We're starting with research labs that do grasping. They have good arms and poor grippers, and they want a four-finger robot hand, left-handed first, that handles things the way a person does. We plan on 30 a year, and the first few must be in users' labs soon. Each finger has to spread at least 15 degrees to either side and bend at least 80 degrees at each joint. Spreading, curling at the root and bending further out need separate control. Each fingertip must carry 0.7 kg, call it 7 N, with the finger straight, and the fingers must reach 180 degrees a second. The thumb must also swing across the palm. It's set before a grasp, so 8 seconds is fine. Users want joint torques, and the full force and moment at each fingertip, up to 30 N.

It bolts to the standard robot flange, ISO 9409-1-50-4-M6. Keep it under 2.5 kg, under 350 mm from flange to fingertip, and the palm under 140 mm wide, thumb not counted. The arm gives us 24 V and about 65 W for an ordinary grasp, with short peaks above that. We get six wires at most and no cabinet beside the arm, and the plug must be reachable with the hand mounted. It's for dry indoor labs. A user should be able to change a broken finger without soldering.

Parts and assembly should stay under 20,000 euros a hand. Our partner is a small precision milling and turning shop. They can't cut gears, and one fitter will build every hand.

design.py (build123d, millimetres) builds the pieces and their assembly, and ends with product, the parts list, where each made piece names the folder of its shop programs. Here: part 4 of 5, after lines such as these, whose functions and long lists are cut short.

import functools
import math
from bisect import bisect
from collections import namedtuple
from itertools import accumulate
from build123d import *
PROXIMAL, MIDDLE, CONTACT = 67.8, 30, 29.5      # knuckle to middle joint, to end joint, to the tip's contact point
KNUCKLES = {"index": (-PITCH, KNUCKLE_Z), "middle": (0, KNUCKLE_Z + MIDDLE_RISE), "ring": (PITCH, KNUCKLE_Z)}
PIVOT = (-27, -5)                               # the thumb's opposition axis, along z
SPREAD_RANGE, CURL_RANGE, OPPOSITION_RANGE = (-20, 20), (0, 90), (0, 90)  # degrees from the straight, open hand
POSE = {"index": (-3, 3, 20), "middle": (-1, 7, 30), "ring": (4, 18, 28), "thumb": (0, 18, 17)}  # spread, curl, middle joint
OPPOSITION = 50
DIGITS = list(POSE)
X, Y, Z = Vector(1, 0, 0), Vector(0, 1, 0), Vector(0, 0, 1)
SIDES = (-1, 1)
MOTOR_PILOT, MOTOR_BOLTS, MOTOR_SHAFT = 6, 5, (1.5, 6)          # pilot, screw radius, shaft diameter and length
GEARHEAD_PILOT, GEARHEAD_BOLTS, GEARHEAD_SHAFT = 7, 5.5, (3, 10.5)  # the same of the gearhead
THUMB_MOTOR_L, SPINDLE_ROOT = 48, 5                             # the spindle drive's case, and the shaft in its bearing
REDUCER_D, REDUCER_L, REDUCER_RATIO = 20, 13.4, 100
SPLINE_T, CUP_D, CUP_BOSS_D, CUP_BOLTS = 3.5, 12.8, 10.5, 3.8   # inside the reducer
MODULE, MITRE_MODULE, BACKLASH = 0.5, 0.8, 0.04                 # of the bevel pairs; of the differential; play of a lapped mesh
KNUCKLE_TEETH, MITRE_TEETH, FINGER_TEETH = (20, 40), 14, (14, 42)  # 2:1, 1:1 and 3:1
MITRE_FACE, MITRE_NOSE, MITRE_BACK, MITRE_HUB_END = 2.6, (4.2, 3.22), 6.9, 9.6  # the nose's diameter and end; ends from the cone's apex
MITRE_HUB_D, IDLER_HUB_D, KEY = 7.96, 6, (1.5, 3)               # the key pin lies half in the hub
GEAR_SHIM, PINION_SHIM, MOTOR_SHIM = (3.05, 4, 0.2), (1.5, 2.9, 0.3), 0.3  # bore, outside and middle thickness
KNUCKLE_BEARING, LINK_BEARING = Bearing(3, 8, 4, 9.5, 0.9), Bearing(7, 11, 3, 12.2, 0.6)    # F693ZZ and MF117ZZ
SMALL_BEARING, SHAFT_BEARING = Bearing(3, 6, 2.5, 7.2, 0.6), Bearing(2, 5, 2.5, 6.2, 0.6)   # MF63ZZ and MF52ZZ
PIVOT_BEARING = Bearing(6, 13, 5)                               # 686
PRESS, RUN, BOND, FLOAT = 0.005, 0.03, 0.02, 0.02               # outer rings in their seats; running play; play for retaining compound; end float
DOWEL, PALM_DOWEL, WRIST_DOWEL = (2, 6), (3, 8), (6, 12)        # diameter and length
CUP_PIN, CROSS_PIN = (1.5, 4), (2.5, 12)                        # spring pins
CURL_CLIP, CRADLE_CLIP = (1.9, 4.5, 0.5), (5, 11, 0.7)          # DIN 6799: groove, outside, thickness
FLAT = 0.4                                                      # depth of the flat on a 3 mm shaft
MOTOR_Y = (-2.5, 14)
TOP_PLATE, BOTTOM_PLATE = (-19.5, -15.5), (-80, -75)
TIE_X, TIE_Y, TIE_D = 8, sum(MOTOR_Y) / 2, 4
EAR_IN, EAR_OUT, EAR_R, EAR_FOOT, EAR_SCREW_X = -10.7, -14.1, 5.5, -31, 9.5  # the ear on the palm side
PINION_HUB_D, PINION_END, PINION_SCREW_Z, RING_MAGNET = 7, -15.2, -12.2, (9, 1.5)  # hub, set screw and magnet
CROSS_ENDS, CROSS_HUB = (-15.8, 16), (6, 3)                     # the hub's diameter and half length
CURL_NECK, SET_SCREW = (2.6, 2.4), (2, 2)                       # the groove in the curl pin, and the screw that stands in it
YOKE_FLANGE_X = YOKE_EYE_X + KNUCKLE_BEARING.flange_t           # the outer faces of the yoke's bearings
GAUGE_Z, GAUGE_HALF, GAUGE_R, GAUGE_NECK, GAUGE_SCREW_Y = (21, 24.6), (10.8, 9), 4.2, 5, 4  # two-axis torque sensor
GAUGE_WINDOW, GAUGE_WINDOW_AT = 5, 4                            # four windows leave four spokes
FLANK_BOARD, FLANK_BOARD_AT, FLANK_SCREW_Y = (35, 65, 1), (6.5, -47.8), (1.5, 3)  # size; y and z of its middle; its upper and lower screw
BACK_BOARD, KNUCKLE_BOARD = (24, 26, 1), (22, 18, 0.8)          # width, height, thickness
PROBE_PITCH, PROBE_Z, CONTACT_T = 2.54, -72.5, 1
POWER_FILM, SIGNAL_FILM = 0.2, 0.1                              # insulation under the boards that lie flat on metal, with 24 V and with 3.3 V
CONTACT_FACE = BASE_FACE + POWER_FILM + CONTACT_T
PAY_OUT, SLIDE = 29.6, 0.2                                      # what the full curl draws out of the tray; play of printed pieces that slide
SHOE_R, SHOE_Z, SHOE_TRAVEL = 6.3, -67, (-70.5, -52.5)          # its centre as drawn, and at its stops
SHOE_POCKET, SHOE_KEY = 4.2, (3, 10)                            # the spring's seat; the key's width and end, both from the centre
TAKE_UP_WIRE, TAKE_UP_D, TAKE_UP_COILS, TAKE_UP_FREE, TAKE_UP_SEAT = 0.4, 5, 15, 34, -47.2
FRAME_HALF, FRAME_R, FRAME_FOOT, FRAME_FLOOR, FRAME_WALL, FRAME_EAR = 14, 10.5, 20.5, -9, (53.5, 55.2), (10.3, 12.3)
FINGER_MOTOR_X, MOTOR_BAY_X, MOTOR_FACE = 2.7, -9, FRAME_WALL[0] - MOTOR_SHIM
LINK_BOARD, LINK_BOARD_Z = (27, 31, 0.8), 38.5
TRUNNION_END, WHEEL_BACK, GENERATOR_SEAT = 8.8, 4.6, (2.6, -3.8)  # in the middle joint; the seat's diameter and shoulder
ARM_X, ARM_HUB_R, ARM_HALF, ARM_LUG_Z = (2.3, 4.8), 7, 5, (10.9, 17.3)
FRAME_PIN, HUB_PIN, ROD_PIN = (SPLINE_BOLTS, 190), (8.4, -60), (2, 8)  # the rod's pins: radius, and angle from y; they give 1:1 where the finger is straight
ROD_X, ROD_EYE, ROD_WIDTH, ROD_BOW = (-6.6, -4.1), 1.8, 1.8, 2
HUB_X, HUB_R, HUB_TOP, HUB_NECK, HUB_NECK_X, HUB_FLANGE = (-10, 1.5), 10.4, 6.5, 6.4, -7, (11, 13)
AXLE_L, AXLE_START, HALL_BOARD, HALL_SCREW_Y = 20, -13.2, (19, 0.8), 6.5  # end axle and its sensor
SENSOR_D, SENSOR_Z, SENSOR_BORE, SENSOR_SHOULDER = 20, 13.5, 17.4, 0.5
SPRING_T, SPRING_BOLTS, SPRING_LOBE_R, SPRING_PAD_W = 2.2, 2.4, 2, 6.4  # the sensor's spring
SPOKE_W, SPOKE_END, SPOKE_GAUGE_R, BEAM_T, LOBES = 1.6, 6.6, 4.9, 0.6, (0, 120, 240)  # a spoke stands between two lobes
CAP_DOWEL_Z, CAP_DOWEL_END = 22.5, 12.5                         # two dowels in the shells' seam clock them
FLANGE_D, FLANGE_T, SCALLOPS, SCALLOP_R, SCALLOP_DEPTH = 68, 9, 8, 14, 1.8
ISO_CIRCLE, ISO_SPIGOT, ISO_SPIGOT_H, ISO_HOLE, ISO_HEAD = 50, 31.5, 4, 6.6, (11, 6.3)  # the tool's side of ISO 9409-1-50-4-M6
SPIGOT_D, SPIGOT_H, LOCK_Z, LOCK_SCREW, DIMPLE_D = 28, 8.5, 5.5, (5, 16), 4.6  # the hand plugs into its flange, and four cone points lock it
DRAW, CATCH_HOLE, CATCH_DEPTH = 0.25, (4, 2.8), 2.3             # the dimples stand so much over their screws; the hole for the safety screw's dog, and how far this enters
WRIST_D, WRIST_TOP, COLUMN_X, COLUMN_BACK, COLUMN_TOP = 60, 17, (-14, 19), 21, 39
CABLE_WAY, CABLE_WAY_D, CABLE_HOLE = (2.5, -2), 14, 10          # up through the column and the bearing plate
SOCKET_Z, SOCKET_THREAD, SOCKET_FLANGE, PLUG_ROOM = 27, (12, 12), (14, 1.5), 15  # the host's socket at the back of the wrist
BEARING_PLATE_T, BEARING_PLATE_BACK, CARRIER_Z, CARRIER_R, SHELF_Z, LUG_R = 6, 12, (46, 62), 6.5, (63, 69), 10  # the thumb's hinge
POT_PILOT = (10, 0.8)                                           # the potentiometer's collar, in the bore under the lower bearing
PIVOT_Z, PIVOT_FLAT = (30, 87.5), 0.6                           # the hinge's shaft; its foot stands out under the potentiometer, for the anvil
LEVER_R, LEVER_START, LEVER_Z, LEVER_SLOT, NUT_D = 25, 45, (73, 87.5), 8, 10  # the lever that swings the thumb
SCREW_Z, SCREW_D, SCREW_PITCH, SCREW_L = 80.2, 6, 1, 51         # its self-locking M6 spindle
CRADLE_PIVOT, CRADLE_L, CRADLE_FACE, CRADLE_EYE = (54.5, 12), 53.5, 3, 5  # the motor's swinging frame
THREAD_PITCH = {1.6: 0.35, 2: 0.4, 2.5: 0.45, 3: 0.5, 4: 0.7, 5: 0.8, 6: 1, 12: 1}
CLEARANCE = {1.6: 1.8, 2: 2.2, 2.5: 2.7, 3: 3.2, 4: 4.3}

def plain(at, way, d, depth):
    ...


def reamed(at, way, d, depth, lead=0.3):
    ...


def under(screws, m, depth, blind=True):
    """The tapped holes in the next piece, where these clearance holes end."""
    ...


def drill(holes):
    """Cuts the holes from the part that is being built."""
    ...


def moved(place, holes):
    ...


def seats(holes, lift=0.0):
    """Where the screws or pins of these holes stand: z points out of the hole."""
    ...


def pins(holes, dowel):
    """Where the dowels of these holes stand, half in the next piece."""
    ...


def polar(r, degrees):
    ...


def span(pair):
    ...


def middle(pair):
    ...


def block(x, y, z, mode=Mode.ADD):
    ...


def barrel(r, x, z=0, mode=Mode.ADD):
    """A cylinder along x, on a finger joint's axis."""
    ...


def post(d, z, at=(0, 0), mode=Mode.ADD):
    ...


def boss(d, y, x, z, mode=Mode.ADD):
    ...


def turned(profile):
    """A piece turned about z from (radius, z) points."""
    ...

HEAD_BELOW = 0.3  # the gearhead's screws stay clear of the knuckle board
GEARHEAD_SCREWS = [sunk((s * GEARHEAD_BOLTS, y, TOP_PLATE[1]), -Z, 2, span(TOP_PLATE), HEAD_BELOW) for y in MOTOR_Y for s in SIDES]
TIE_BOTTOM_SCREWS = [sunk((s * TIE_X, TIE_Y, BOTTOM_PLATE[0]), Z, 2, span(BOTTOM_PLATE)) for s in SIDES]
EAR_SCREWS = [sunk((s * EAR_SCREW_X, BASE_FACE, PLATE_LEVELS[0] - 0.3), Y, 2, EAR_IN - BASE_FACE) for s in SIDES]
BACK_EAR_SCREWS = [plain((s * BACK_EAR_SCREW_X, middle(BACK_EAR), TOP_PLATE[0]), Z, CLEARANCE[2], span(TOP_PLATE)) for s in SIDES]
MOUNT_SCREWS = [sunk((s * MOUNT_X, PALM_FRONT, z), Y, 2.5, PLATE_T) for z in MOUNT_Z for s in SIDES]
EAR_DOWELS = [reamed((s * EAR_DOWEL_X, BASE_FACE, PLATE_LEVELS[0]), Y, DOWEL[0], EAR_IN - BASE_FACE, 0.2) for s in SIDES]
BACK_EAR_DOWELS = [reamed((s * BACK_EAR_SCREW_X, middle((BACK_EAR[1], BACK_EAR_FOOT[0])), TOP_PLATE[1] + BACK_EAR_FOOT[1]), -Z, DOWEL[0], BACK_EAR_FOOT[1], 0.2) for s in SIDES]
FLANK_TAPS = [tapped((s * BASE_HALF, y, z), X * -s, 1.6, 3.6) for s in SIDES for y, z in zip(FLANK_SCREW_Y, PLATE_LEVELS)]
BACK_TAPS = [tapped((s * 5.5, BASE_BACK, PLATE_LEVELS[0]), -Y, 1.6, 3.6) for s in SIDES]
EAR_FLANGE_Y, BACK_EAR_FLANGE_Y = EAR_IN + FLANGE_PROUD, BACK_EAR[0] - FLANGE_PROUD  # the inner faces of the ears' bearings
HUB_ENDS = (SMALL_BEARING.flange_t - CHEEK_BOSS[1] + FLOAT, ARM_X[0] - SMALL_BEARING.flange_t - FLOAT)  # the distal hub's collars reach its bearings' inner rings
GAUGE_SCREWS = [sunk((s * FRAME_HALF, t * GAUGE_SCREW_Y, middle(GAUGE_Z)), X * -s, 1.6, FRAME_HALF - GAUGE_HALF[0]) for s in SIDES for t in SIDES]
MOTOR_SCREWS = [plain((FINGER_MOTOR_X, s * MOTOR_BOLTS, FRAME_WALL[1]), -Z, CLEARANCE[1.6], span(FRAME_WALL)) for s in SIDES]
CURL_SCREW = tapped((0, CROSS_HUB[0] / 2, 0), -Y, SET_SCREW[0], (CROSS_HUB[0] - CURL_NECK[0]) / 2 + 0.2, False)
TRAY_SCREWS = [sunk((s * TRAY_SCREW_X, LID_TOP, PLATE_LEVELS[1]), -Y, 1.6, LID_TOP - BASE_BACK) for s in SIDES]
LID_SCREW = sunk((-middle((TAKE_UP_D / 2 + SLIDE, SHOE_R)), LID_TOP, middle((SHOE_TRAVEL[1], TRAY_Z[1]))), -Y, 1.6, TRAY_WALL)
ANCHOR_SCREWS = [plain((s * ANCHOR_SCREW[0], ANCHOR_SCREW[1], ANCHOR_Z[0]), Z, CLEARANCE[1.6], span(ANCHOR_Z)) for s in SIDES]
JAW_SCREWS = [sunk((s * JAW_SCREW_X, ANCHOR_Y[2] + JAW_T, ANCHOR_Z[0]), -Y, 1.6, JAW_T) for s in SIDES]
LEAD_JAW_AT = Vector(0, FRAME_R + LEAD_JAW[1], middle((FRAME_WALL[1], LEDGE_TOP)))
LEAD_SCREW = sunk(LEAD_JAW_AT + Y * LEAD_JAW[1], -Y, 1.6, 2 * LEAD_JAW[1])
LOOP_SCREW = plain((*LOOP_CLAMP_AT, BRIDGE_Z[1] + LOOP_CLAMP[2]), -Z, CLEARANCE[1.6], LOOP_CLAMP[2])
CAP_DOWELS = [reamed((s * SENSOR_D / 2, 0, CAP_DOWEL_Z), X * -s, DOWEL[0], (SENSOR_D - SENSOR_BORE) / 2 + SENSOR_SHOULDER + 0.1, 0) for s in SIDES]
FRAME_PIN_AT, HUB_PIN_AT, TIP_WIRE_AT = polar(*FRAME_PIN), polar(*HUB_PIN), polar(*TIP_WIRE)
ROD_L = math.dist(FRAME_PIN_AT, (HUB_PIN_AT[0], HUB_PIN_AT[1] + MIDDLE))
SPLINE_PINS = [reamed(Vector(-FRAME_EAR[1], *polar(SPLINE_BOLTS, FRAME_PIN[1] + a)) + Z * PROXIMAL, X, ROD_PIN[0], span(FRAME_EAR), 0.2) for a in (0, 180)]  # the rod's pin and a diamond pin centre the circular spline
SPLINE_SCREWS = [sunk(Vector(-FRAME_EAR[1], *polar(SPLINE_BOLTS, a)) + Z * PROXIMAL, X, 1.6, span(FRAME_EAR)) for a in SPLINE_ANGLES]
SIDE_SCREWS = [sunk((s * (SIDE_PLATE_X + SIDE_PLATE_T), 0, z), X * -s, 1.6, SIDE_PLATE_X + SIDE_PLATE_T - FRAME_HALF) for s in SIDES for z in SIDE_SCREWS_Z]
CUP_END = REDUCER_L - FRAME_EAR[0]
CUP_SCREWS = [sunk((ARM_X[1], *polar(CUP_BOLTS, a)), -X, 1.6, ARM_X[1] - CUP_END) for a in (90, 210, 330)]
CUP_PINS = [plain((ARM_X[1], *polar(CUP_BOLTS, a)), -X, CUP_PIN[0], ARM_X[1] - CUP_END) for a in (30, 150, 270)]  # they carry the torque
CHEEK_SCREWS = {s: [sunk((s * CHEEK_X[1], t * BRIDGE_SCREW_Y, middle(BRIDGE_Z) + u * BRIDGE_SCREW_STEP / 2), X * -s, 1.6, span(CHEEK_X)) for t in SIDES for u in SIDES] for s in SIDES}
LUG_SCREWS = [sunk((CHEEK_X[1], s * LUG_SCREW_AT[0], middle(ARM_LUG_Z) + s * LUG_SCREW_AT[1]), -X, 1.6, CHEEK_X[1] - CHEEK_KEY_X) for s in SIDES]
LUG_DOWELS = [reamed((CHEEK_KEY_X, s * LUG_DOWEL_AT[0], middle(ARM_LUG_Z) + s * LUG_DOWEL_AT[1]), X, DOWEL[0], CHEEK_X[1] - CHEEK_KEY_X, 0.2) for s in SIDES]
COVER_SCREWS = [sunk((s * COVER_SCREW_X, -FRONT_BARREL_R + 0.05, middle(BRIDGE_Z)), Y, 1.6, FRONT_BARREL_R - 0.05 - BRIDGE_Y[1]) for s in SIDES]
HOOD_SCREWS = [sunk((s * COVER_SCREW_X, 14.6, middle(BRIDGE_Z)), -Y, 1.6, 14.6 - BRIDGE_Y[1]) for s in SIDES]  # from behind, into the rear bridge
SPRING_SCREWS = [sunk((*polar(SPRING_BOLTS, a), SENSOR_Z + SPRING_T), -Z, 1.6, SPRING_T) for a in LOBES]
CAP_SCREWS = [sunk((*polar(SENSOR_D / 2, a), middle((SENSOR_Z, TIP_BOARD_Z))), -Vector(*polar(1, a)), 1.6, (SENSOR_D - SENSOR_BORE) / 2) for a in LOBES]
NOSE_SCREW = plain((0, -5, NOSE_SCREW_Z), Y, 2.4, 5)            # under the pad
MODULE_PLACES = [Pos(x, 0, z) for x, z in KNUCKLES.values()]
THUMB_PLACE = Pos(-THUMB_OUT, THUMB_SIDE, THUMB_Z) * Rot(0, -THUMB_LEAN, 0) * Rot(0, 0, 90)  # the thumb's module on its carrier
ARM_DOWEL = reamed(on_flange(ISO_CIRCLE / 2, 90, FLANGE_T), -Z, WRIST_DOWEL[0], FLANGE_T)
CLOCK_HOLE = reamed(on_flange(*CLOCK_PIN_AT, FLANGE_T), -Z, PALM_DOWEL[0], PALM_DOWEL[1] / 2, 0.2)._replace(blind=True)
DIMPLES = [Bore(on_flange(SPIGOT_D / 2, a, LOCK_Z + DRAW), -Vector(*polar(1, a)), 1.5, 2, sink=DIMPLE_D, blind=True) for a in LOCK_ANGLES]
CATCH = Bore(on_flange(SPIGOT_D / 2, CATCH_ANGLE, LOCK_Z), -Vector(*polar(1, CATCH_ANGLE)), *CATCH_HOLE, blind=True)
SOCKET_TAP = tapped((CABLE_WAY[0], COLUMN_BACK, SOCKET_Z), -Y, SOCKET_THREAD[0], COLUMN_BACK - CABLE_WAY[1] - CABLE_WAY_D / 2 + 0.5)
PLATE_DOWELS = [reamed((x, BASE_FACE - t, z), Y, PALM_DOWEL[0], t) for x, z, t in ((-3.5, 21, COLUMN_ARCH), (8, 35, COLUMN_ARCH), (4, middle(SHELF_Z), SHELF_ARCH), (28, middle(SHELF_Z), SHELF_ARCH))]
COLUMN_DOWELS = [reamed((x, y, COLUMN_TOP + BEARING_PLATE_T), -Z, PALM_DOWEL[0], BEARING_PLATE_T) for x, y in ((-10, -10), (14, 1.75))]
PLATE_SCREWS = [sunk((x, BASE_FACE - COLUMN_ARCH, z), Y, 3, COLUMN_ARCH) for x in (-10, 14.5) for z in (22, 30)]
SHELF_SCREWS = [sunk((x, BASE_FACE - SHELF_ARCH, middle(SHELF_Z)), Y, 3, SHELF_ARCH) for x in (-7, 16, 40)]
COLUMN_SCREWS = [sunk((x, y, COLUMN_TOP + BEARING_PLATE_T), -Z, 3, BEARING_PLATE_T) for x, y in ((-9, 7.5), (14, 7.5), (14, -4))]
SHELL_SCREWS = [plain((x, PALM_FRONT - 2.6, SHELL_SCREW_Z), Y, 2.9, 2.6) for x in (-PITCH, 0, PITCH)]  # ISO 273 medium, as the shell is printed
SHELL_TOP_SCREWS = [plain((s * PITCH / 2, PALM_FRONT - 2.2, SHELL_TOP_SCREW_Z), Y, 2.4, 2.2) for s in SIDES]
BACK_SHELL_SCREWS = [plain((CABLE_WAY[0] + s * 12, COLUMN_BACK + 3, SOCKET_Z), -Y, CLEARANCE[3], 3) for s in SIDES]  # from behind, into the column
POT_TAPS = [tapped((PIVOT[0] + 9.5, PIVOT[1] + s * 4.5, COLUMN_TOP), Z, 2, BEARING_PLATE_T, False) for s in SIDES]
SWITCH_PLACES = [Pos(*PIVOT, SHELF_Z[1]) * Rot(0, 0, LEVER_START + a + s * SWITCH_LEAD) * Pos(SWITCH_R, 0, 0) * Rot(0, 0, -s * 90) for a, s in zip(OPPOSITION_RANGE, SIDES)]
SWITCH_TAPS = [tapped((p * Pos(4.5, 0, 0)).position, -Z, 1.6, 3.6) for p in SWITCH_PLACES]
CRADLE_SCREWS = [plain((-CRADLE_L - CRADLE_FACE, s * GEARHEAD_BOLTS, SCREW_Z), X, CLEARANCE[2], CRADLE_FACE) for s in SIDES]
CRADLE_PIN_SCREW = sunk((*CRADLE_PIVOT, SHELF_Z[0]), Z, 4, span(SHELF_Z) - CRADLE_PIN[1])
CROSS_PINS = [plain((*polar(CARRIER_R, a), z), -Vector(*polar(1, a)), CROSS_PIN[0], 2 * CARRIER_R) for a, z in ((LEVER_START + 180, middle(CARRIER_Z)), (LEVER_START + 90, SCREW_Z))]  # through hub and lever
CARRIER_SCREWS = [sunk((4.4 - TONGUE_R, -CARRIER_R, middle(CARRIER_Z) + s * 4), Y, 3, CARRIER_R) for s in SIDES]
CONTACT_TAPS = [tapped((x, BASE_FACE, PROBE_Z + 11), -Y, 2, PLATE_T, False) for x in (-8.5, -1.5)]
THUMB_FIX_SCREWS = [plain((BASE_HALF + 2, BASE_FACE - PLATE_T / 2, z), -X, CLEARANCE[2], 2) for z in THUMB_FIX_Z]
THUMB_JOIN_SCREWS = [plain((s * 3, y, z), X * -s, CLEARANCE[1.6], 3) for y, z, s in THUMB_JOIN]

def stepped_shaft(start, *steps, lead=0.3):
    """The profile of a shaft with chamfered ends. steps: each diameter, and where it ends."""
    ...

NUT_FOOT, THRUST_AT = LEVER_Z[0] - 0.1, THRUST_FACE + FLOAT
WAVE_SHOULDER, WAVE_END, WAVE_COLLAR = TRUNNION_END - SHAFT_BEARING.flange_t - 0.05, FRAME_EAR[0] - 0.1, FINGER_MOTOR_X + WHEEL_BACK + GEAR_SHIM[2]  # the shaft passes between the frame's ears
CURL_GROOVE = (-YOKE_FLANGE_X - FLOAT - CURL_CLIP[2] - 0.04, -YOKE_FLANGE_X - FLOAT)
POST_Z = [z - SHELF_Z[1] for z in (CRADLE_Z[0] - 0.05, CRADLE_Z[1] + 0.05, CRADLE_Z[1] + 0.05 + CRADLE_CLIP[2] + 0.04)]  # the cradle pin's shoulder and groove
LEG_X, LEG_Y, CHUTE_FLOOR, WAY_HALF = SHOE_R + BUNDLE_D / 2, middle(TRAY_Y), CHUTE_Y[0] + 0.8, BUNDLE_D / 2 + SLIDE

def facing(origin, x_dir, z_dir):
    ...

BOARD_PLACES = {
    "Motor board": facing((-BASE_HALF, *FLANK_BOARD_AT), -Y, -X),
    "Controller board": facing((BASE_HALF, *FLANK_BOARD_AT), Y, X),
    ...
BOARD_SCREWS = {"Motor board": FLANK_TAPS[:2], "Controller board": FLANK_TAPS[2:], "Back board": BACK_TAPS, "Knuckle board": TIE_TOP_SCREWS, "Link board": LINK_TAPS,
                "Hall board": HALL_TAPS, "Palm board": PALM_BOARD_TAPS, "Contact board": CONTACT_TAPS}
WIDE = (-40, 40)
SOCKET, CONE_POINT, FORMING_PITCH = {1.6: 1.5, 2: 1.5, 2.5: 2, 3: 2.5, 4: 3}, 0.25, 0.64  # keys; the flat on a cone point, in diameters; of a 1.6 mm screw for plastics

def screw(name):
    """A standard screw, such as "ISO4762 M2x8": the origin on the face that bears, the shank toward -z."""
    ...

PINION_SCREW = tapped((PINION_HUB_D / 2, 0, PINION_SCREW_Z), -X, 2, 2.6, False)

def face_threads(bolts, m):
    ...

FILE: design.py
def make_thumb_motor_shaft():
    r, root = SCREW_D / 2, SPINDLE_ROOT / 2
    return turned([(0, -3.95), (root, -3.95), (root, 1.5), (r, 2), (r, SCREW_L - 0.6), (r - 0.6, SCREW_L), (0, SCREW_L)])


SPLINE_THREADS = moved(Pos(0, 0, -PROXIMAL), under(SPLINE_SCREWS, 1.6, SPLINE_T, False))
CUP_THREADS = under(CUP_SCREWS, 1.6, 3.2, False)


def make_circular_spline():
    x = (-FRAME_EAR[0], SPLINE_T - FRAME_EAR[0])
    with BuildPart() as spline:
        barrel(REDUCER_D / 2, x)
        barrel(CUP_D / 2 + 0.05, x, mode=Mode.SUBTRACT)
        drill([*SPLINE_THREADS, *[plain(h.at + h.way * h.depth - Z * PROXIMAL, X, h.d, SPLINE_T) for h in SPLINE_PINS]])
    return spline.part


def make_flexspline():
    with BuildPart() as cup:
        barrel(CUP_D / 2, (0.3 - FRAME_EAR[0], CUP_END - 1))
        barrel(CUP_D / 2 - 0.3, (-FRAME_EAR[0], CUP_END - 1.4), mode=Mode.SUBTRACT)
        barrel(CUP_BOSS_D / 2, (CUP_END - 3.2, CUP_END))
        barrel(1.7, (-FRAME_EAR[0], CUP_END), mode=Mode.SUBTRACT)
        drill([*CUP_THREADS, *[plain(h.at + h.way * h.depth, -X, h.d, 3.2) for h in CUP_PINS]])
    return cup.part


def make_wave_generator():
    """Its plug is hollow toward the trunnion."""
    (bore, end), face, floor = GENERATOR_SEAT, LINK_BEARING.width - FRAME_EAR[1] + 0.1, 0.15 - WAVE_SHOULDER
    with BuildPart() as plug:
        barrel(CUP_D / 2 - 0.35, (face, SPLINE_T - FRAME_EAR[0]))
        barrel(2.8, (face, end))
        barrel(LINK_BEARING.bore / 2 + 0.2, (face, floor), mode=Mode.SUBTRACT)
        barrel(bore / 2, WIDE, mode=Mode.SUBTRACT)
        block((floor, end), (-1, 1), (-1.8, FLAT - 1.52))  # flat in the bore
        drill([reamed((end, 0, 0), -X, 2, 1, 0.45)])
    return plug.part


def make_spring_probes():
    """Five sprung contacts with 1 mm of travel, drawn pressed half way in on their pads; bonded to the bottom plate, with a lead that plugs into the motor board"""
    pads = CONTACT_FACE
    with BuildPart() as probes:
        block((-2.5 * PROBE_PITCH, 2.5 * PROBE_PITCH), (pads + 0.8, EAR_IN), (BOTTOM_PLATE[1], 2 * PROBE_Z - BOTTOM_PLATE[1]))
        for k in range(-2, 3):
            boss(1.1, (pads, pads + 0.8), k * PROBE_PITCH, PROBE_Z)
    return probes.part


def make_wrist_socket():
    """Its flange stands on z = 0. Its wires are threaded with their crimps, and get their housings above the shelf."""
    (d, length), (flange, high) = SOCKET_THREAD, SOCKET_FLANGE
    with BuildPart() as socket:
        add(turned([(0, -length - 2), (4, -length - 2), (4, -length), (d / 2, -length), (d / 2, 0), (flange / 2, 0), (flange / 2, high), (4.5, high), (4.5, -8), (0, -8)]))
        block((-0.75, 0.75), (4, 5.2), (-4, high), Mode.SUBTRACT)  # keyway
        for k in range(5):
            post(0.9, (-8, -3), polar(1.9, 72 * k))
    return socket.part


def make_cable_bush():
    r, bore = CABLE_HOLE / 2 + 0.1, 2.5
    return turned([(bore, -BEARING_PLATE_T), (r, -BEARING_PLATE_T), (r, 0), (r + 1, 0), (r + 1, 1), (bore + 0.8, 1), (bore, 0.2)])


POT_H = 5
POT_SCREWS = [plain(h.at - Z * POT_H, Z, CLEARANCE[2], POT_H) for h in POT_TAPS]


def make_potentiometer():
    with BuildPart() as case:
        block((PIVOT[0] - 7, PIVOT[0] + 12), (PIVOT[1] - 7, PIVOT[1] + 7), (COLUMN_TOP - POT_H, COLUMN_TOP))
        add(Pos(*PIVOT) * turned(stepped_shaft(COLUMN_TOP - 1, (POT_PILOT[0] - BOND, COLUMN_TOP + POT_PILOT[1]), lead=0.2)))
        post(7, (0, COLUMN_TOP + POT_PILOT[1]), PIVOT, Mode.SUBTRACT)
        post(9.1, (COLUMN_TOP - POT_H + 1, COLUMN_TOP - 0.15), PIVOT, Mode.SUBTRACT)
        drill(POT_SCREWS)
    return case.part


def make_potentiometer_rotor():
    z = (COLUMN_TOP - POT_H + 1.05, COLUMN_TOP - 0.2)
    with BuildPart() as rotor:
        post(9, z)
        post(PIVOT_BEARING.bore + 0.04, z, mode=Mode.SUBTRACT)
        block((-2.2, 2.2), (-3.4, PIVOT_FLAT - 3.02), z)
    return rotor.part


def gauge(length, width):
    with BuildPart() as foil:
        block((-length / 2, length / 2), (-width / 2, width / 2), (0, 0.1))
    return foil.part


def make_limit_switch():
    with BuildPart() as switch:
        block((-2, 2), (-2, 2), (0, 3))
        block((2, 6.5), (-2, 2), (0, 1))
        post(CLEARANCE[1.6], (0, 1), (4.5, 0), Mode.SUBTRACT)
    return switch.part


# ================================================================ where everything stands
def end_angle(bend):
    """The end joint's angle, which the crossed rod gives for an angle of the middle joint."""
    y, z = polar(FRAME_PIN[0], FRAME_PIN[1] - bend)
    reach, crank = math.hypot(y, z - MIDDLE), HUB_PIN[0]
    return math.degrees(math.atan2(z - MIDDLE, y) + math.acos((reach ** 2 + crank ** 2 - ROD_L ** 2) / (2 * reach * crank))) - HUB_PIN[1]


def point(frame, *at):
    return (frame * Pos(*at)).position


def way(frame, direction):
    return point(frame, direction) - frame.position


HAND = Pos(0, 0, ISO_SPIGOT_H)  # the hand's frame has its origin on the flange's face; the spigot stands on the floor
CARRIER = Pos(*PIVOT, 0) * Rot(0, 0, OPPOSITION)
NUT_AT = point(CARRIER, *polar(LEVER_R, LEVER_START), 0)
CRADLE = Pos(*CRADLE_PIVOT, 0) * Rot(0, 0, math.degrees(math.atan2(CRADLE_PIVOT[1] - NUT_AT.Y, CRADLE_PIVOT[0] - NUT_AT.X)))
THUMB_MOTOR = CRADLE * Pos(-CRADLE_L, 0, SCREW_Z) * Rot(0, -90, 0)


def frames(digit):
    """The frame of each body of a digit."""
    spread, curl, bend = POSE[digit]
    base = CARRIER * THUMB_PLACE if digit == "thumb" else MODULE_PLACES[DIGITS.index(digit)]
    cross = base * Rot(0, spread, 0)
    proximal = cross * Rot(curl, 0, 0)
    joint = proximal * Pos(0, 0, PROXIMAL)
    link = joint * Rot(bend, 0, 0)
    distal = link * Pos(0, 0, MIDDLE) * Rot(end_angle(bend), 0, 0)
    pin, eye = point(joint, ROD_X[0], *FRAME_PIN_AT), point(distal, ROD_X[0], *HUB_PIN_AT)
    found = {"base": base, "cross": cross, "proximal": proximal, "middle": link, "distal": distal, "idler": cross * Rot(-curl, 0, 0), "wave": joint, "shoe": base,
             "rotor": proximal * Pos(FINGER_MOTOR_X, 0, MOTOR_FACE), "rod": facing(pin, (eye - pin).cross(way(joint, X)), way(joint, X))}
    for key, y, sign in zip("AB", MOTOR_Y, (1, -1)):
        step = 360 / KNUCKLE_TEETH[0]
        turn = (-2 * (spread + sign * curl) + step / 2) % step - step / 2
        found |= {f"mitre {key}": cross * Rot(0, sign * curl, 0), f"wheel {key}": cross * Rot(0, sign * curl, 0), f"pinion {key}": base * Pos(0, y, 0) * Rot(0, 0, turn)}
    return found


FRAMES = {digit: frames(digit) for digit in DIGITS}
HERE, TO_X, TO_Y, FROM_X, FROM_Y = Location(), Rot(0, 90, 0), Rot(-90, 0, 0), Rot(0, -90, 0), Rot(90, 0, 0)  # z turned to +x, +y, -x, -y
on = lambda link, *places: [(link, place) for place in places or [HERE]]
both = lambda link, *places: [(f"{link} {key}", place) for key, place in zip("AB", places * 2)]
board_screws = lambda name, thickness: seats(BOARD_SCREWS[name], thickness)
KEY_PLACE = Pos(MITRE_HUB_D / 2, 0, -MITRE_HUB_END)
BEARINGS = {  # each bearing of a module: the bodies of its outer and its inner ring, and its place in the first
    "Knuckle bearing": [("base", "cross", Pos(0, EAR_FLANGE_Y, 0) * FROM_Y), ("base", "cross", Pos(0, BACK_EAR_FLANGE_Y, 0) * TO_Y),
                        *[("proximal", "cross", turn * Pos(0, 0, -YOKE_FLANGE_X)) for turn in (TO_X, FROM_X)]],
    "Link bearing": [("proximal", "middle", Pos(0, 0, PROXIMAL) * turn * Pos(0, 0, -FRAME_EAR[1])) for turn in (TO_X, FROM_X)],
    "Shaft bearing": [("middle", "wave", turn * Pos(0, 0, TRUNNION_END - SHAFT_BEARING.flange_t)) for turn in (FROM_X, TO_X)],
    "Joint bearing": [("middle", "distal", Pos(HUB_ENDS[0] - FLOAT, 0, MIDDLE) * FROM_X), ("middle", "distal", Pos(HUB_ENDS[1] + FLOAT, 0, MIDDLE) * TO_X)],
}
SPOKE_FACES = [Rot(0, 0, a + 60) * Pos(SPOKE_GAUGE_R, 0, SENSOR_Z + SPRING_T / 2) * Rot(90 * k, 0, 0) * Pos(0, 0, (SPRING_T, SPOKE_W)[k % 2] / 2) for k in range(4) for a in LOBES]

# Each piece of a module: its copies, as (body, place in that body's frame) or (body, place, the frame that the place is given in)
FINGER = {
    "Top plate": on("base"), "Bottom plate": on("base"), "Palm ear": on("base"), "Back ear": on("base"), "Spring probes": on("base"),
    "Tie rod": on("base", *[Pos(s * TIE_X, TIE_Y, BOTTOM_PLATE[1]) for s in SIDES]),
    "Gearmotor": on("base", *[Pos(0, y, TOP_PLATE[0]) for y in MOTOR_Y]), "Gearmotor shaft": both("pinion", Pos(0, 0, TOP_PLATE[0])),
    "Knuckle pinion": both("pinion", HERE), "Ring magnet": both("pinion", Pos(0, 0, PINION_END)),
    "Pinion set screw": both("pinion", Pos(GEARHEAD_SHAFT[0] / 2 - FLAT + SET_SCREW[1], 0, PINION_SCREW_Z) * TO_X), "Pinion shim": both("pinion", Pos(0, 0, TOP_PLATE[0] + GEARHEAD_SHAFT[1])),
    "Knuckle wheel": both("wheel", *[Pos(0, y, 0) * TO_Y for y in MOTOR_Y]),
    "Mitre gear": both("mitre", TO_Y, FROM_Y) + on("proximal", FROM_X), "Idler gear": on("idler", TO_X),
    "Key pin": both("mitre", TO_Y * KEY_PLACE, FROM_Y * KEY_PLACE) + on("proximal", FROM_X * KEY_PLACE),
    "Cross shaft": on("cross", TO_Y), "Curl pin": on("cross", TO_X), "Curl clip": on("cross", TO_X * Pos(0, 0, middle(CURL_GROOVE) - CURL_CLIP[2] / 2)), "Knuckle cap": on("cross"),
    "Thrust washer": on("cross", *[turn * Pos(0, 0, THRUST_AT) for turn in (FROM_Y, FROM_X)]), "Thrust sleeve": on("cross", TO_Y * Pos(0, 0, THRUST_AT)),
    "Gear shim": on("cross", *[turn * Pos(0, 0, CROSS_HUB[1] + FLOAT / 2) for turn in (FROM_Y, TO_Y, TO_X, FROM_X)],  # at the four noses, behind the three thrust rings, and behind the finger's wheel
                    *[turn * Pos(0, 0, abs(y) - GEAR_SHIM[2]) for turn, y in ((FROM_Y, EAR_FLANGE_Y), (TO_Y, BACK_EAR_FLANGE_Y), (FROM_X, EAR_FLANGE_Y))]) + on("wave", Pos(WAVE_COLLAR, 0, 0) * FROM_X),
    "Curl set screw": on("cross", TO_Y * seats([CURL_SCREW], SET_SCREW[1] - (CROSS_HUB[0] - CURL_NECK[0]) / 2)[0]),

    "Cable tray": on("base"), "Tray lid": on("base"), "Cable shoe": on("shoe", Pos(0, LEG_Y, SHOE_Z)), "Takeup spring": on("base", Pos(0, LEG_Y, SHOE_Z - SHOE_POCKET)),
    "Bundle anchor": on("proximal"), "Bundle clamp": on("proximal"), "Lead clamp": on("proximal", Pos(LEAD_JAW_AT) * Rot(0, 0, 180), Pos(LEAD_JAW_AT)), "Loop clamp": on("middle"),
    **{name: [(outer, place) for outer, _, place in places] for name, places in BEARINGS.items()},
    **{f"{name} ring": [(inner, place, outer) for outer, inner, place in places] for name, places in BEARINGS.items()},
    "Dowel": on("base", *pins(EAR_DOWELS + BACK_EAR_DOWELS, DOWEL)) + on("middle", *seats(LUG_DOWELS, -LUG_DOWELS[0].depth))
             + on("distal", *seats(CAP_DOWELS, CAP_DOWEL_END - SENSOR_D / 2 - DOWEL[1])),
    "Diamond pin": on("proximal", facing(SPLINE_PINS[1].at + X * DOWEL[1], Vector(0, *polar(1, FRAME_PIN[1] + 90)), -X)),
    "Yoke": on("proximal"), "Proximal frame": on("proximal"),
    "Finger motor": on("proximal", Pos(FINGER_MOTOR_X, 0, MOTOR_FACE) * Rot(0, 0, 90)), "Finger motor shaft": on("rotor"), "Finger pinion": on("rotor", Pos(0, 0, PROXIMAL - MOTOR_FACE)),
    "Motor shim": on("proximal", Pos(FINGER_MOTOR_X, 0, MOTOR_FACE)),
    "Wave shaft": on("wave", TO_X), "Finger wheel": on("wave", Pos(FINGER_MOTOR_X, 0, 0) * FROM_X), "Wave generator": on("wave"),
    "Circular spline": on("proximal", Pos(0, 0, PROXIMAL)), "Flexspline": on("middle"), "Flexspline pin": on("middle", *seats(CUP_PINS, -CUP_PIN[1])), "Drive arm": on("middle"),
    "Bearing cheek": on("middle"), "Sensor cheek": on("middle"), "Bridge": on("middle", HERE, Rot(0, 0, 180)),
    "Coupling rod": on("rod"), "Rod pin": on("proximal", *seats(SPLINE_PINS[:1], -ROD_PIN[1])) + on("distal", Pos(middle(ROD_X) + ROD_PIN[1] / 2, *HUB_PIN_AT) * FROM_X),
    "Distal hub": on("distal"), "End axle": on("distal", Pos(AXLE_START, 0, 0) * TO_X), "Axle magnet": on("distal", Pos(AXLE_START + AXLE_L, 0, 0) * TO_X),
    "Strain gauge": on("proximal", *[Rot(0, 0, a) * Pos(GAUGE_WINDOW_AT + 0.5, 0, GAUGE_Z[1]) for a in (0, 90, 180, 270)])
                    + on("middle", *[facing((middle(ARM_X), s * ARM_HALF, ARM_LUG_Z[0] - 2), Z, Y * s) for s in SIDES]),
    "Spoke gauge": on("distal", *SPOKE_FACES),  # top and underside make one half bridge, the two flanks another
    "Cable sleeve": on("distal", Pos(*TIP_WIRE_AT, HUB_FLANGE[0])), "Spring body": on("distal"), "Sensor cap": on("distal"),
    **{name: on(link, BOARD_PLACES[name]) for name, link in (("Motor board", "base"), ("Controller board", "base"), ("Back board", "base"), ("Knuckle board", "base"),
                                                             ("Link board", "proximal"), ("Hall board", "middle"), ("Tip board", "distal"))},
    "Knuckle film": on("base", BOARD_PLACES["Knuckle board"]), "Hall film": on("middle", BOARD_PLACES["Hall board"]),
    "Proximal front": on("proximal"), "Proximal back": on("proximal"), "Proximal pad": on("proximal"), "Side plate": on("proximal", Rot(0, 0, 180), HERE),
    "Middle shell": on("middle"), "Middle cover": on("middle"), "Tip front": on("distal"), "Tip back": on("distal"), "Tip pad": on("distal"),
}
FINGER_SCREWS = {  # the standard, and the copies
    "Gearhead screw": ("ISO10642 M2x6", on("base", *seats(GEARHEAD_SCREWS, -HEAD_BELOW))),
    "Tie rod top screw": ("ISO7045 M2x10", on("base", *board_screws("Knuckle board", SIGNAL_FILM + KNUCKLE_BOARD[2]))),
    "Tie rod bottom screw": ("ISO10642 M2x10", on("base", *seats(TIE_BOTTOM_SCREWS))),
    "Palm ear screw": ("ISO10642 M2x8", on("base", *seats(EAR_SCREWS))),
    "Back ear screw": ("ISO4762 M2x8", on("base", *seats(BACK_EAR_SCREWS))),
    "Module screw": ("ISO10642 M2.5x8", on("base", *seats(MOUNT_SCREWS))),
    "Board screw": ("ISO7045 M1.6x4", on("base", *seats(FLANK_TAPS + BACK_TAPS, FLANK_BOARD[2])) + on("proximal", *board_screws("Link board", LINK_BOARD[2]))),
    "Hall board screw": ("ISO7045 M1.6x3", on("middle", *board_screws("Hall board", SIGNAL_FILM + HALL_BOARD[1]))),
    "Frame screw": ("ISO7046 M1.6x6", on("proximal", *seats(GAUGE_SCREWS))),
    "Motor screw": ("ISO7045 M1.6x4", on("proximal", *seats(MOTOR_SCREWS))),
    "Spline screw": ("ISO7046 M1.6x5", on("proximal", *seats(SPLINE_SCREWS))),
    "Side plate screw": ("ISO7046 M1.6x5", on("proximal", *seats(SIDE_SCREWS))),
    "Flexspline screw": ("ISO7046 M1.6x4", on("middle", *seats(CUP_SCREWS))),
    "Cheek screw": ("ISO7046 M1.6x5", on("middle", *seats(CHEEK_SCREWS[-1] + CHEEK_SCREWS[1] + LUG_SCREWS))),
    "Cover screw": ("ISO7046 M1.6x4", on("middle", *seats(COVER_SCREWS))),
    "Hood screw": ("ISO7046 M1.6x8", on("middle", *seats(HOOD_SCREWS))),
    "Sensor screw": ("ISO7046 M1.6x5", on("distal", *seats(SPRING_SCREWS))),
    "Cap screw": ("ISO7046 M1.6x4", on("distal", *seats(CAP_SCREWS))),
    "Tip screw": ("TAPPING 2.2x13", on("distal", *seats([NOSE_SCREW]))),
    "Tray screw": ("ISO7046 M1.6x8", on("base", *seats(TRAY_SCREWS))),
    "Lid screw": ("FORMING 1.6x5", on("base", *seats([LID_SCREW]))),
    "Jaw screw": ("FORMING 1.6x6", on("proximal", *seats(JAW_SCREWS))),
    "Anchor screw": ("ISO7045 M1.6x5", on("proximal", *seats(ANCHOR_SCREWS))),
    "Ledge screw": ("ISO7046 M1.6x6", on("proximal", *seats([LEAD_SCREW]))),
    "Loop screw": ("ISO7045 M1.6x5", on("middle", *seats([LOOP_SCREW]))),
}
FINGER |= {name: copies for name, (_, copies) in FINGER_SCREWS.items()}

THUMB_BASE = FRAMES["thumb"]["base"]
PIVOT_BEARINGS = [Pos(*PIVOT, z) for z in (COLUMN_TOP + BEARING_PLATE_T - PIVOT_BEARING.width, SHELF_Z[0])]

# The pieces of the palm: their copies, as (body, place in the hand's frame)
PALM = {
    **{name: on("palm") for name in ("Wrist flange", "Wrist block", "Palm plate", "Bearing plate", "Drive shelf", "Potentiometer", "Palm shell", "Back shell", "Palm pad")},
    "Cable bush": on("palm", Pos(*CABLE_WAY, COLUMN_TOP + BEARING_PLATE_T)), "Wrist socket": on("palm", *seats([SOCKET_TAP])), "Palm board": on("palm", BOARD_PLACES["Palm board"]), "Limit switch": on("palm", *SWITCH_PLACES),
    "Palm film": on("palm", BOARD_PLACES["Palm board"]), "Contact film": on("carrier", THUMB_BASE * BOARD_PLACES["Contact board"]),
    "Pivot bearing": on("palm", *PIVOT_BEARINGS), "Pivot bearing ring": on("carrier", *PIVOT_BEARINGS), "Cradle pin": on("palm", Pos(*CRADLE_PIVOT, SHELF_Z[1])),
    "Cradle clip": on("palm", Pos(*CRADLE_PIVOT, SHELF_Z[1] + middle(POST_Z[1:]) - CRADLE_CLIP[2] / 2) * Rot(0, 0, 180)),
    "Wrist dowel": on("palm", *seats([ARM_DOWEL], -FLANGE_T - ISO_SPIGOT_H)), "Palm dowel": on("palm", *pins(PLATE_DOWELS + COLUMN_DOWELS, PALM_DOWEL), *seats([CLOCK_HOLE], -CLOCK_HOLE.depth)),
    **{name: on("carrier", CARRIER) for name in ("Thumb hub", "Thumb carrier", "Thumb lever")},
    **{name: on("carrier", CARRIER * Rot(0, 0, 90 - LEVER_START)) for name in ("Pivot shaft", "Potentiometer rotor")},
    "Cross pin": on("carrier", *seats(moved(CARRIER, CROSS_PINS), -CARRIER_R - CROSS_PIN[1] / 2)),
    "Contact board": on("carrier", THUMB_BASE * BOARD_PLACES["Contact board"]), "Thumb front": on("carrier", THUMB_BASE), "Thumb back": on("carrier", THUMB_BASE),
    "Motor cradle": on("cradle", CRADLE), "Thumb motor": on("cradle", THUMB_MOTOR * Rot(0, 0, 90)),
    "Thumb motor shaft": on("screw", THUMB_MOTOR),
    "Thumb nut": on("nut", Pos(NUT_AT) * Rot(0, 0, CRADLE.orientation.Z)),
}
PALM_SCREWS = {
    "Lock screw": ("ISO4027 M{}x{}".format(*LOCK_SCREW), on("palm", *seats(moved(Pos(0, 0, -DRAW), DIMPLES), LOCK_SCREW[1] + DRAW - (DIMPLE_D - CONE_POINT * LOCK_SCREW[0]) / 2))),
    "Safety screw": ("ISO4028 M{}x{}".format(*LOCK_SCREW), on("palm", *seats([CATCH], LOCK_SCREW[1] - CATCH_DEPTH))),
    "Cradle pin screw": ("ISO10642 M4x10", on("palm", *seats([CRADLE_PIN_SCREW]))),
    "Plate screw": ("ISO10642 M3x16", on("palm", *seats(PLATE_SCREWS))),
    "Shelf screw": ("ISO10642 M3x14", on("palm", *seats(SHELF_SCREWS))),
    "Column screw": ("ISO10642 M3x12", on("palm", *seats(COLUMN_SCREWS))),
    "Palm board screw": ("ISO7045 M2x5", on("palm", *board_screws("Palm board", POWER_FILM + CONTACT_T))),
    "Potentiometer screw": ("ISO7045 M2x10", on("palm", *seats(POT_SCREWS))),
    "Switch screw": ("ISO7045 M1.6x4", on("palm", *seats(SWITCH_TAPS, 1))),
    "Palm shell screw": ("ISO4762 M2.5x6", on("palm", *seats(SHELL_SCREWS))),
    "Shell tie screw": ("TAPPING 2.2x13", on("palm", *seats(SHELL_TOP_SCREWS))),
    "Back shell screw": ("ISO4762 M3x10", on("palm", *seats(BACK_SHELL_SCREWS))),
    "Carrier screw": ("ISO10642 M3x12", on("carrier", *seats(moved(CARRIER, CARRIER_SCREWS)))),
    "Thumb cover screw": ("ISO7045 M2x6", on("carrier", *seats(moved(THUMB_BASE, THUMB_FIX_SCREWS)))),
    "Thumb tie screw": ("TAPPING 1.6x8", on("carrier", *seats(moved(THUMB_BASE, THUMB_JOIN_SCREWS)))),
    "Cradle screw": ("ISO7045 M2x6", on("cradle", *seats(moved(CRADLE, CRADLE_SCREWS)))),
    "Contact board screw": ("ISO7045 M2x5", on("carrier", *seats(moved(THUMB_BASE, CONTACT_TAPS), POWER_FILM + CONTACT_T))),
}
PALM |= {name: copies for name, (_, copies) in PALM_SCREWS.items()}
STANDARD = {name: standard for name, (standard, _) in (FINGER_SCREWS | PALM_SCREWS).items()} | dict.fromkeys(("Pinion set screw", "Curl set screw"), "ISO4026 M{}x{}".format(*SET_SCREW))


def body_of(digit, link):
    return ("carrier" if digit == "thumb" else "palm") if link == "base" else f"{digit} {link}"


def copies(name):
    """Each copy of a piece, digit by digit: its body and its place."""
    if name in PALM:
        return PALM[name]
    return [(body_of(digit, link), FRAMES[digit][given[0] if given else link] * place) for digit in DIGITS for link, place, *given in FINGER[name]]


def fitted(name, piece=None):
    piece = piece or screw(STANDARD[name])
    return [HAND * place * piece for _, place in copies(name)]


# ================================================================ the product
def of(digit, name, *which):
    """The names of a digit's copies of a piece, or of some of them."""
    count = len(FINGER[name])
    return [f"{name}-{DIGITS.index(digit) * count + k + 1}" for k in which or range(count)]


def named(name, *which):
    return [f"{name}-{k + 1}" for k in which or range(len(copies(name)))]


def numbers(vector):
    return [round(v, 4) for v in vector]


def where(frame, *at):
    return numbers(point(HAND * frame, *at))


def female(holes):
    return [{"male": False, "d": h.tap, "pitch": THREAD_PITCH[h.tap], "from": numbers(h.at), "to": numbers(h.at + h.way * h.depth)} for h in holes if h.tap]


def male(d, start, end, cuts=0.0):
    """cuts: the pitch of a thread that makes its own way."""
    return [{"male": True, "d": d, "pitch": -cuts or THREAD_PITCH[d], "from": [0, 0, start], "to": [0, 0, end]}]


WHITE, GREY, BLUE = "#f1ece4 paint", "#a9b1b6 paint", "#123a66 plastic"
MADE = {  # material and finish
    ("aluminium 7075-T6", "aluminium"): ["Top plate", "Bottom plate", "Palm ear", "Back ear", "Yoke", "Proximal frame", "Drive arm", "Bearing cheek", "Sensor cheek", "Bridge", "Distal hub",
                                         "Spring body", "Sensor cap", "Wrist block", "Palm plate", "Thumb hub", "Thumb carrier", "Thumb lever", "Motor cradle"],
    ("aluminium 6061-T6", "aluminium"): ["Wrist flange", "Bearing plate", "Drive shelf"],
    ("alloy steel 42CrMo4", "steel"): ["Cross shaft", "Curl pin", "Pivot shaft"],
    ("stainless steel 303", "stainless steel"): ["Tie rod", "Wave shaft", "Cradle pin"],
    ("phosphor bronze", "bronze"): ["Thrust washer", "Thrust sleeve", "Thumb nut", "Coupling rod"],
    ("PA12", WHITE): ["Knuckle cap", "Proximal front", "Proximal back", "Middle shell", "Middle cover", "Tip front", "Tip back", "Palm shell", "Back shell", "Thumb front", "Thumb back"],
    ("PA12", GREY): ["Side plate"],
    ("rubber NBR", BLUE): ["Proximal pad", "Tip pad", "Palm pad"],
    ("FR4", "green"): list(BOARD_PLACES),
    ("PA12", "white plastic"): ["Cable tray", "Tray lid", "Cable shoe", "Bundle anchor", "Bundle clamp", "Lead clamp", "Loop clamp"],
    ("PET", "white plastic"): ["Palm film", "Contact film", "Knuckle film", "Hall film"],
    ("stainless steel 304", "stainless steel"): ["Motor shim"], ("spring steel", "steel"): ["Takeup spring"],
}
unit = lambda name, grams=None, finish="steel", **more: {"bought": name, "finish": finish, **({"grams": grams} if grams else {}), **more}
gear = lambda module, text, **more: unit(f"bevel gear, module {module}, {text}, case-hardened, lapped in its set, bore and hub finished to order", material="case-hardening steel 16MnCr5", **more)
GEARMOTOR, FINGER_MOTOR = "brushless motor 16 x 28 mm, 24 V 0.3 A, 3.3 mNm, Hall sensors, with gearhead 159:1", "brushless motor 16 x 28 mm, 24 V 0.3 A, 3.3 mNm, Hall sensors"
THUMB_GEARMOTOR, REDUCER = "DC motor 16 mm, 24 V 0.2 A, 3.3 mNm, with gearhead 29:1, thrust bearing and M6 x 1 lead screw, 90 N", "strain wave reducer size 5, 100:1, 20 x 13.4 mm"
POT = "hollow-shaft potentiometer 10k, 6 mm"
BEARING_TYPES = {"Knuckle bearing": ("F693ZZ", KNUCKLE_BEARING), "Link bearing": ("MF117ZZ", LINK_BEARING), "Shaft bearing": ("MF52ZZ", SHAFT_BEARING), "Joint bearing": ("MF63ZZ", SMALL_BEARING)}
BOUGHT = {
    "Gearmotor": unit(GEARMOTOR, 57.5, "black paint", threads=female(face_threads(GEARHEAD_BOLTS, 2))), "Gearmotor shaft": unit(GEARMOTOR),
    "Finger motor": unit(FINGER_MOTOR, 30.8, "black paint", threads=female(face_threads(MOTOR_BOLTS, 1.6))), "Finger motor shaft": unit(FINGER_MOTOR),
    "Thumb motor": unit(THUMB_GEARMOTOR, 46, threads=female(face_threads(GEARHEAD_BOLTS, 2))), "Thumb motor shaft": unit(THUMB_GEARMOTOR, threads=male(SCREW_D, 2, SCREW_L)),
    "Circular spline": unit(REDUCER, 6, threads=female(SPLINE_THREADS)), "Flexspline": unit(REDUCER, threads=female(CUP_THREADS)), "Wave generator": unit(REDUCER),
    "Knuckle pinion": gear(MODULE, f"{KNUCKLE_TEETH[0]} teeth", threads=female([PINION_SCREW])), "Knuckle wheel": gear(MODULE, f"{KNUCKLE_TEETH[1]} teeth"),
    "Mitre gear": gear(MITRE_MODULE, f"mitre, {MITRE_TEETH} teeth"), "Idler gear": gear(MITRE_MODULE, f"mitre, {MITRE_TEETH} teeth, hub {IDLER_HUB_D} mm"),
    "Finger pinion": gear(MODULE, f"{FINGER_TEETH[0]} teeth"), "Finger wheel": gear(MODULE, f"{FINGER_TEETH[1]} teeth"),
    **{name + part: unit(f"flanged ball bearing {kind} {size.bore}x{size.outside}x{size.width}") for name, (kind, size) in BEARING_TYPES.items() for part in ("", " ring")},
    "Pivot bearing": {"bought": "BEARING 686"}, "Pivot bearing ring": {"bought": "BEARING 686"},
    **{name: {"bought": "ISO2338 {}x{}".format(*size)} for name, size in (("Dowel", DOWEL), ("Palm dowel", PALM_DOWEL), ("Wrist dowel", WRIST_DOWEL), ("Rod pin", ROD_PIN))},
    "End axle": {"bought": f"ISO2338 {SMALL_BEARING.bore}x{AXLE_L}"},  # h8
    "Diamond pin": unit("hardened diamond locating pin {}x{}, shank m6".format(*DOWEL)),
    "Key pin": unit("hardened dowel pin {}x{}".format(*KEY)), "Flexspline pin": unit("spring pin ISO8752 {}x{}".format(*CUP_PIN)), "Cross pin": unit("spring pin ISO8752 {}x{}".format(*CROSS_PIN)),
    "Curl clip": {"bought": f"DIN6799 {CURL_CLIP[0]}", "flexible": True}, "Cradle clip": {"bought": f"DIN6799 {CRADLE_CLIP[0]}", "flexible": True},
    "Axle magnet": unit("disc magnet 3x2, magnetised across", finish="nickel"), "Ring magnet": unit("ring magnet 9x7x1.5, magnetised across", finish="nickel"),
    "Spring probes": unit("spring probe connector, 5 pins, 2.54 mm, 3 A", finish="gold", material="brass C360"),
    "Wrist socket": unit("push-pull panel socket size 1B, keyed, 5 pins, 50 V 9 A", finish="nickel", material="brass C360", threads=male(SOCKET_THREAD[0], 0, -SOCKET_THREAD[1])),
    "Cable bush": unit("rubber cable bush 10 x 6 mm, bore 5", finish="black rubber", material="rubber NBR"),
    "Cable sleeve": unit("silicone cable bush 2.5 x 2 mm", finish="white rubber", material="silicone"),
    "Potentiometer": unit(POT, finish="black plastic", material="PBT-GF30"), "Potentiometer rotor": unit(POT, finish="black plastic", material="PBT-GF30"),
    "Strain gauge": unit("foil strain gauge, half bridge 1000 ohm, 3 x 1.6 mm", finish="#c07a20 plastic", material="PET"),
    "Spoke gauge": unit("foil strain gauge, 1000 ohm, 2 x 1.2 mm", finish="#c07a20 plastic", material="PET"),
    "Limit switch": unit("reflective optical limit sensor, 3.3 V 10 mA", finish="black plastic", material="PC"),
    **{name: unit("shim ring {} x {} x {}, chosen from a set in steps of 0.05".format(*size), finish="stainless steel", material="stainless spring steel 301")
       for name, size in (("Gear shim", GEAR_SHIM), ("Pinion shim", PINION_SHIM))},
    **{name: {"bought": standard} for name, standard in STANDARD.items()},
    **{name: unit(STANDARD[name], finish="stainless steel") for name in ("Palm shell screw", "Carrier screw")},
    **{name: unit(f"countersunk thread-forming screw for plastics, {standard.split()[1]}", finish="stainless steel", threads=male(1.6, -1, -float(standard.split("x")[1]), FORMING_PITCH))
       for name, standard in STANDARD.items() if standard.startswith("FORMING")},
    **{name: unit(f"countersunk screw {standard}", finish="stainless steel", threads=male(1.6, -1, -float(standard.split("x")[1])))
       for name, standard in STANDARD.items() if standard.startswith("ISO7046")},
    "Lock screw": unit(f"cone point set screw {STANDARD['Lock screw']}", finish="blackened steel", threads=male(LOCK_SCREW[0], 0, 2 - LOCK_SCREW[1])),
    "Safety screw": unit(f"dog point set screw {STANDARD['Safety screw']}", finish="blackened steel", threads=male(LOCK_SCREW[0], 0, 3.3 - LOCK_SCREW[1])),
}


def hinge(name, on, moves, frame, axis, at=(0, 0, 0), limits=None, pose=0):
    return {"name": name, "type": "hinge", "on": on, "moves": moves, "at": where(frame, *at), "axis": numbers(way(frame, axis)),
            **({"range": [v - pose for v in limits]} if limits else {})}

def digit_motion(d):
    """Joints, loops, gear meshes and drives of one digit."""
    f, (spread, curl, bend) = FRAMES[d], POSE[d]
    one = lambda name, k=0: of(d, name, k)[0]
    joint = lambda name, on, moves, axis, **more: hinge(f"{d} {name}", body_of(d, on), body_of(d, moves), f[moves], axis, **more)
    mesh = lambda follows, drive, ratio, *between, **more: {"follows": f"{d} {follows}", "drive": f"{d} {drive}", "ratio": ratio, "between": list(between), **more}
    loop = lambda a, b, frame, at, axis: {"between": [body_of(d, a), body_of(d, b)], "at": where(frame, *at), "axis": numbers(way(frame, axis))}
    joints = [joint("spread", "base", "cross", Y, limits=SPREAD_RANGE, pose=spread), joint("curl", "cross", "proximal", X, limits=CURL_RANGE, pose=curl),
              joint("bend", "proximal", "middle", X, limits=CURL_RANGE, pose=bend), joint("end", "middle", "distal", X), joint("rod", "proximal", "rod", Z, at=(0, 0, span(ROD_X) / 2)),
              joint("idler", "cross", "idler", X, at=(-MITRE_BACK, 0, 0)), joint("wave", "proximal", "wave", X), joint("rotor", "proximal", "rotor", Z)]
    # The ranges are the module's own. On the hand the thumb meets the index finger before its full curl, and the controller keeps them apart
    if d in KNUCKLES:  # a finger spreads fully once its neighbours lean out of its way
        others = sorted(set(KNUCKLES) - {d}, key=lambda other: (-abs(KNUCKLES[other][0] - KNUCKLES[d][0]), other))
        joints[0]["after"] = {f"{other} spread": SPREAD_RANGE[KNUCKLES[other][0] > KNUCKLES[d][0]] - POSE[other][0] for other in others}
    loops = [loop("rod", "distal", f["distal"], (middle(ROD_X), *HUB_PIN_AT), X)]
    couples = [mesh("wave", "bend", -REDUCER_RATIO, one("Wave generator"), one("Flexspline"), unit=True),
               mesh("rotor", "wave", FINGER_TEETH[1] / FINGER_TEETH[0], one("Finger pinion"), one("Finger wheel"))]
    # The differential: curl turns the two mitre gears against each other, spread turns them together; each is keyed to its wheel.
    for k, (key, sign) in enumerate(zip("AB", (1, -1))):
        y = -sign * (MITRE_BACK + MITRE_HUB_END) / 2
        joints += [joint(f"mitre {key}", "cross", f"mitre {key}", Y, at=(0, y, 0)), joint(f"wheel {key}", "base", f"wheel {key}", Y, at=(0, y, 0)),
                   joint(f"pinion {key}", "base", f"pinion {key}", Z, at=(0, 0, TOP_PLATE[0]))]
        loops += [loop(f"mitre {key}", f"wheel {key}", f[f"mitre {key}"], (MITRE_HUB_D / 2, y, 0), Y)]
        couples += [mesh(f"mitre {key}", "curl", sign, one("Mitre gear", k), one("Mitre gear", 2)),
                    mesh(f"pinion {key}", f"wheel {key}", -KNUCKLE_TEETH[1] / KNUCKLE_TEETH[0], one("Knuckle pinion", k), one("Knuckle wheel", k))]
    couples += [mesh("idler", "mitre A", -1, one("Idler gear"), one("Mitre gear", 0))]
    joints += [{"name": f"{d} shoe", "type": "slide", "on": body_of(d, "base"), "moves": body_of(d, "shoe"), "at": where(f["base"], 0, LEG_Y, SHOE_Z), "axis": numbers(way(f["base"], Z))}]
    couples += [{"follows": f"{d} shoe", "drive": f"{d} curl", "ratio": round(PAY_OUT / 2 / span(CURL_RANGE), 4), "cable": True}]
    springs = [{"copy": one("Takeup spring"), "from": [body_of(d, "base"), where(f["base"], 0, LEG_Y, TAKE_UP_SEAT)], "to": [body_of(d, "shoe"), where(f["base"], 0, LEG_Y, SHOE_Z - SHOE_POCKET)]}]
    # Knuckle: two gearheads of 0.3 N m (0.45 peak) x 2 x 0.92. Middle joint: 3.3 mNm x 3 x 100 x 0.7; at peak 0.5 A, where its bridge chops.
    drives = [{"joint": f"{d} {name}", "by": [one("Gearmotor", k), one("Gearmotor shaft", k)], "rated": 1.1, "peak": 1.65, "speed": 180, "with": f"{d} {other}"}
              for k, (name, other) in enumerate((("curl", "spread"), ("spread", "curl")))]
    drives += [{"joint": f"{d} bend", "by": [one("Finger motor"), one("Finger motor shaft")], "rated": 0.69, "peak": 1.15, "speed": 180}]
    return {"joints": joints, "loops": loops, "couples": couples, "springs": springs, "drives": drives}
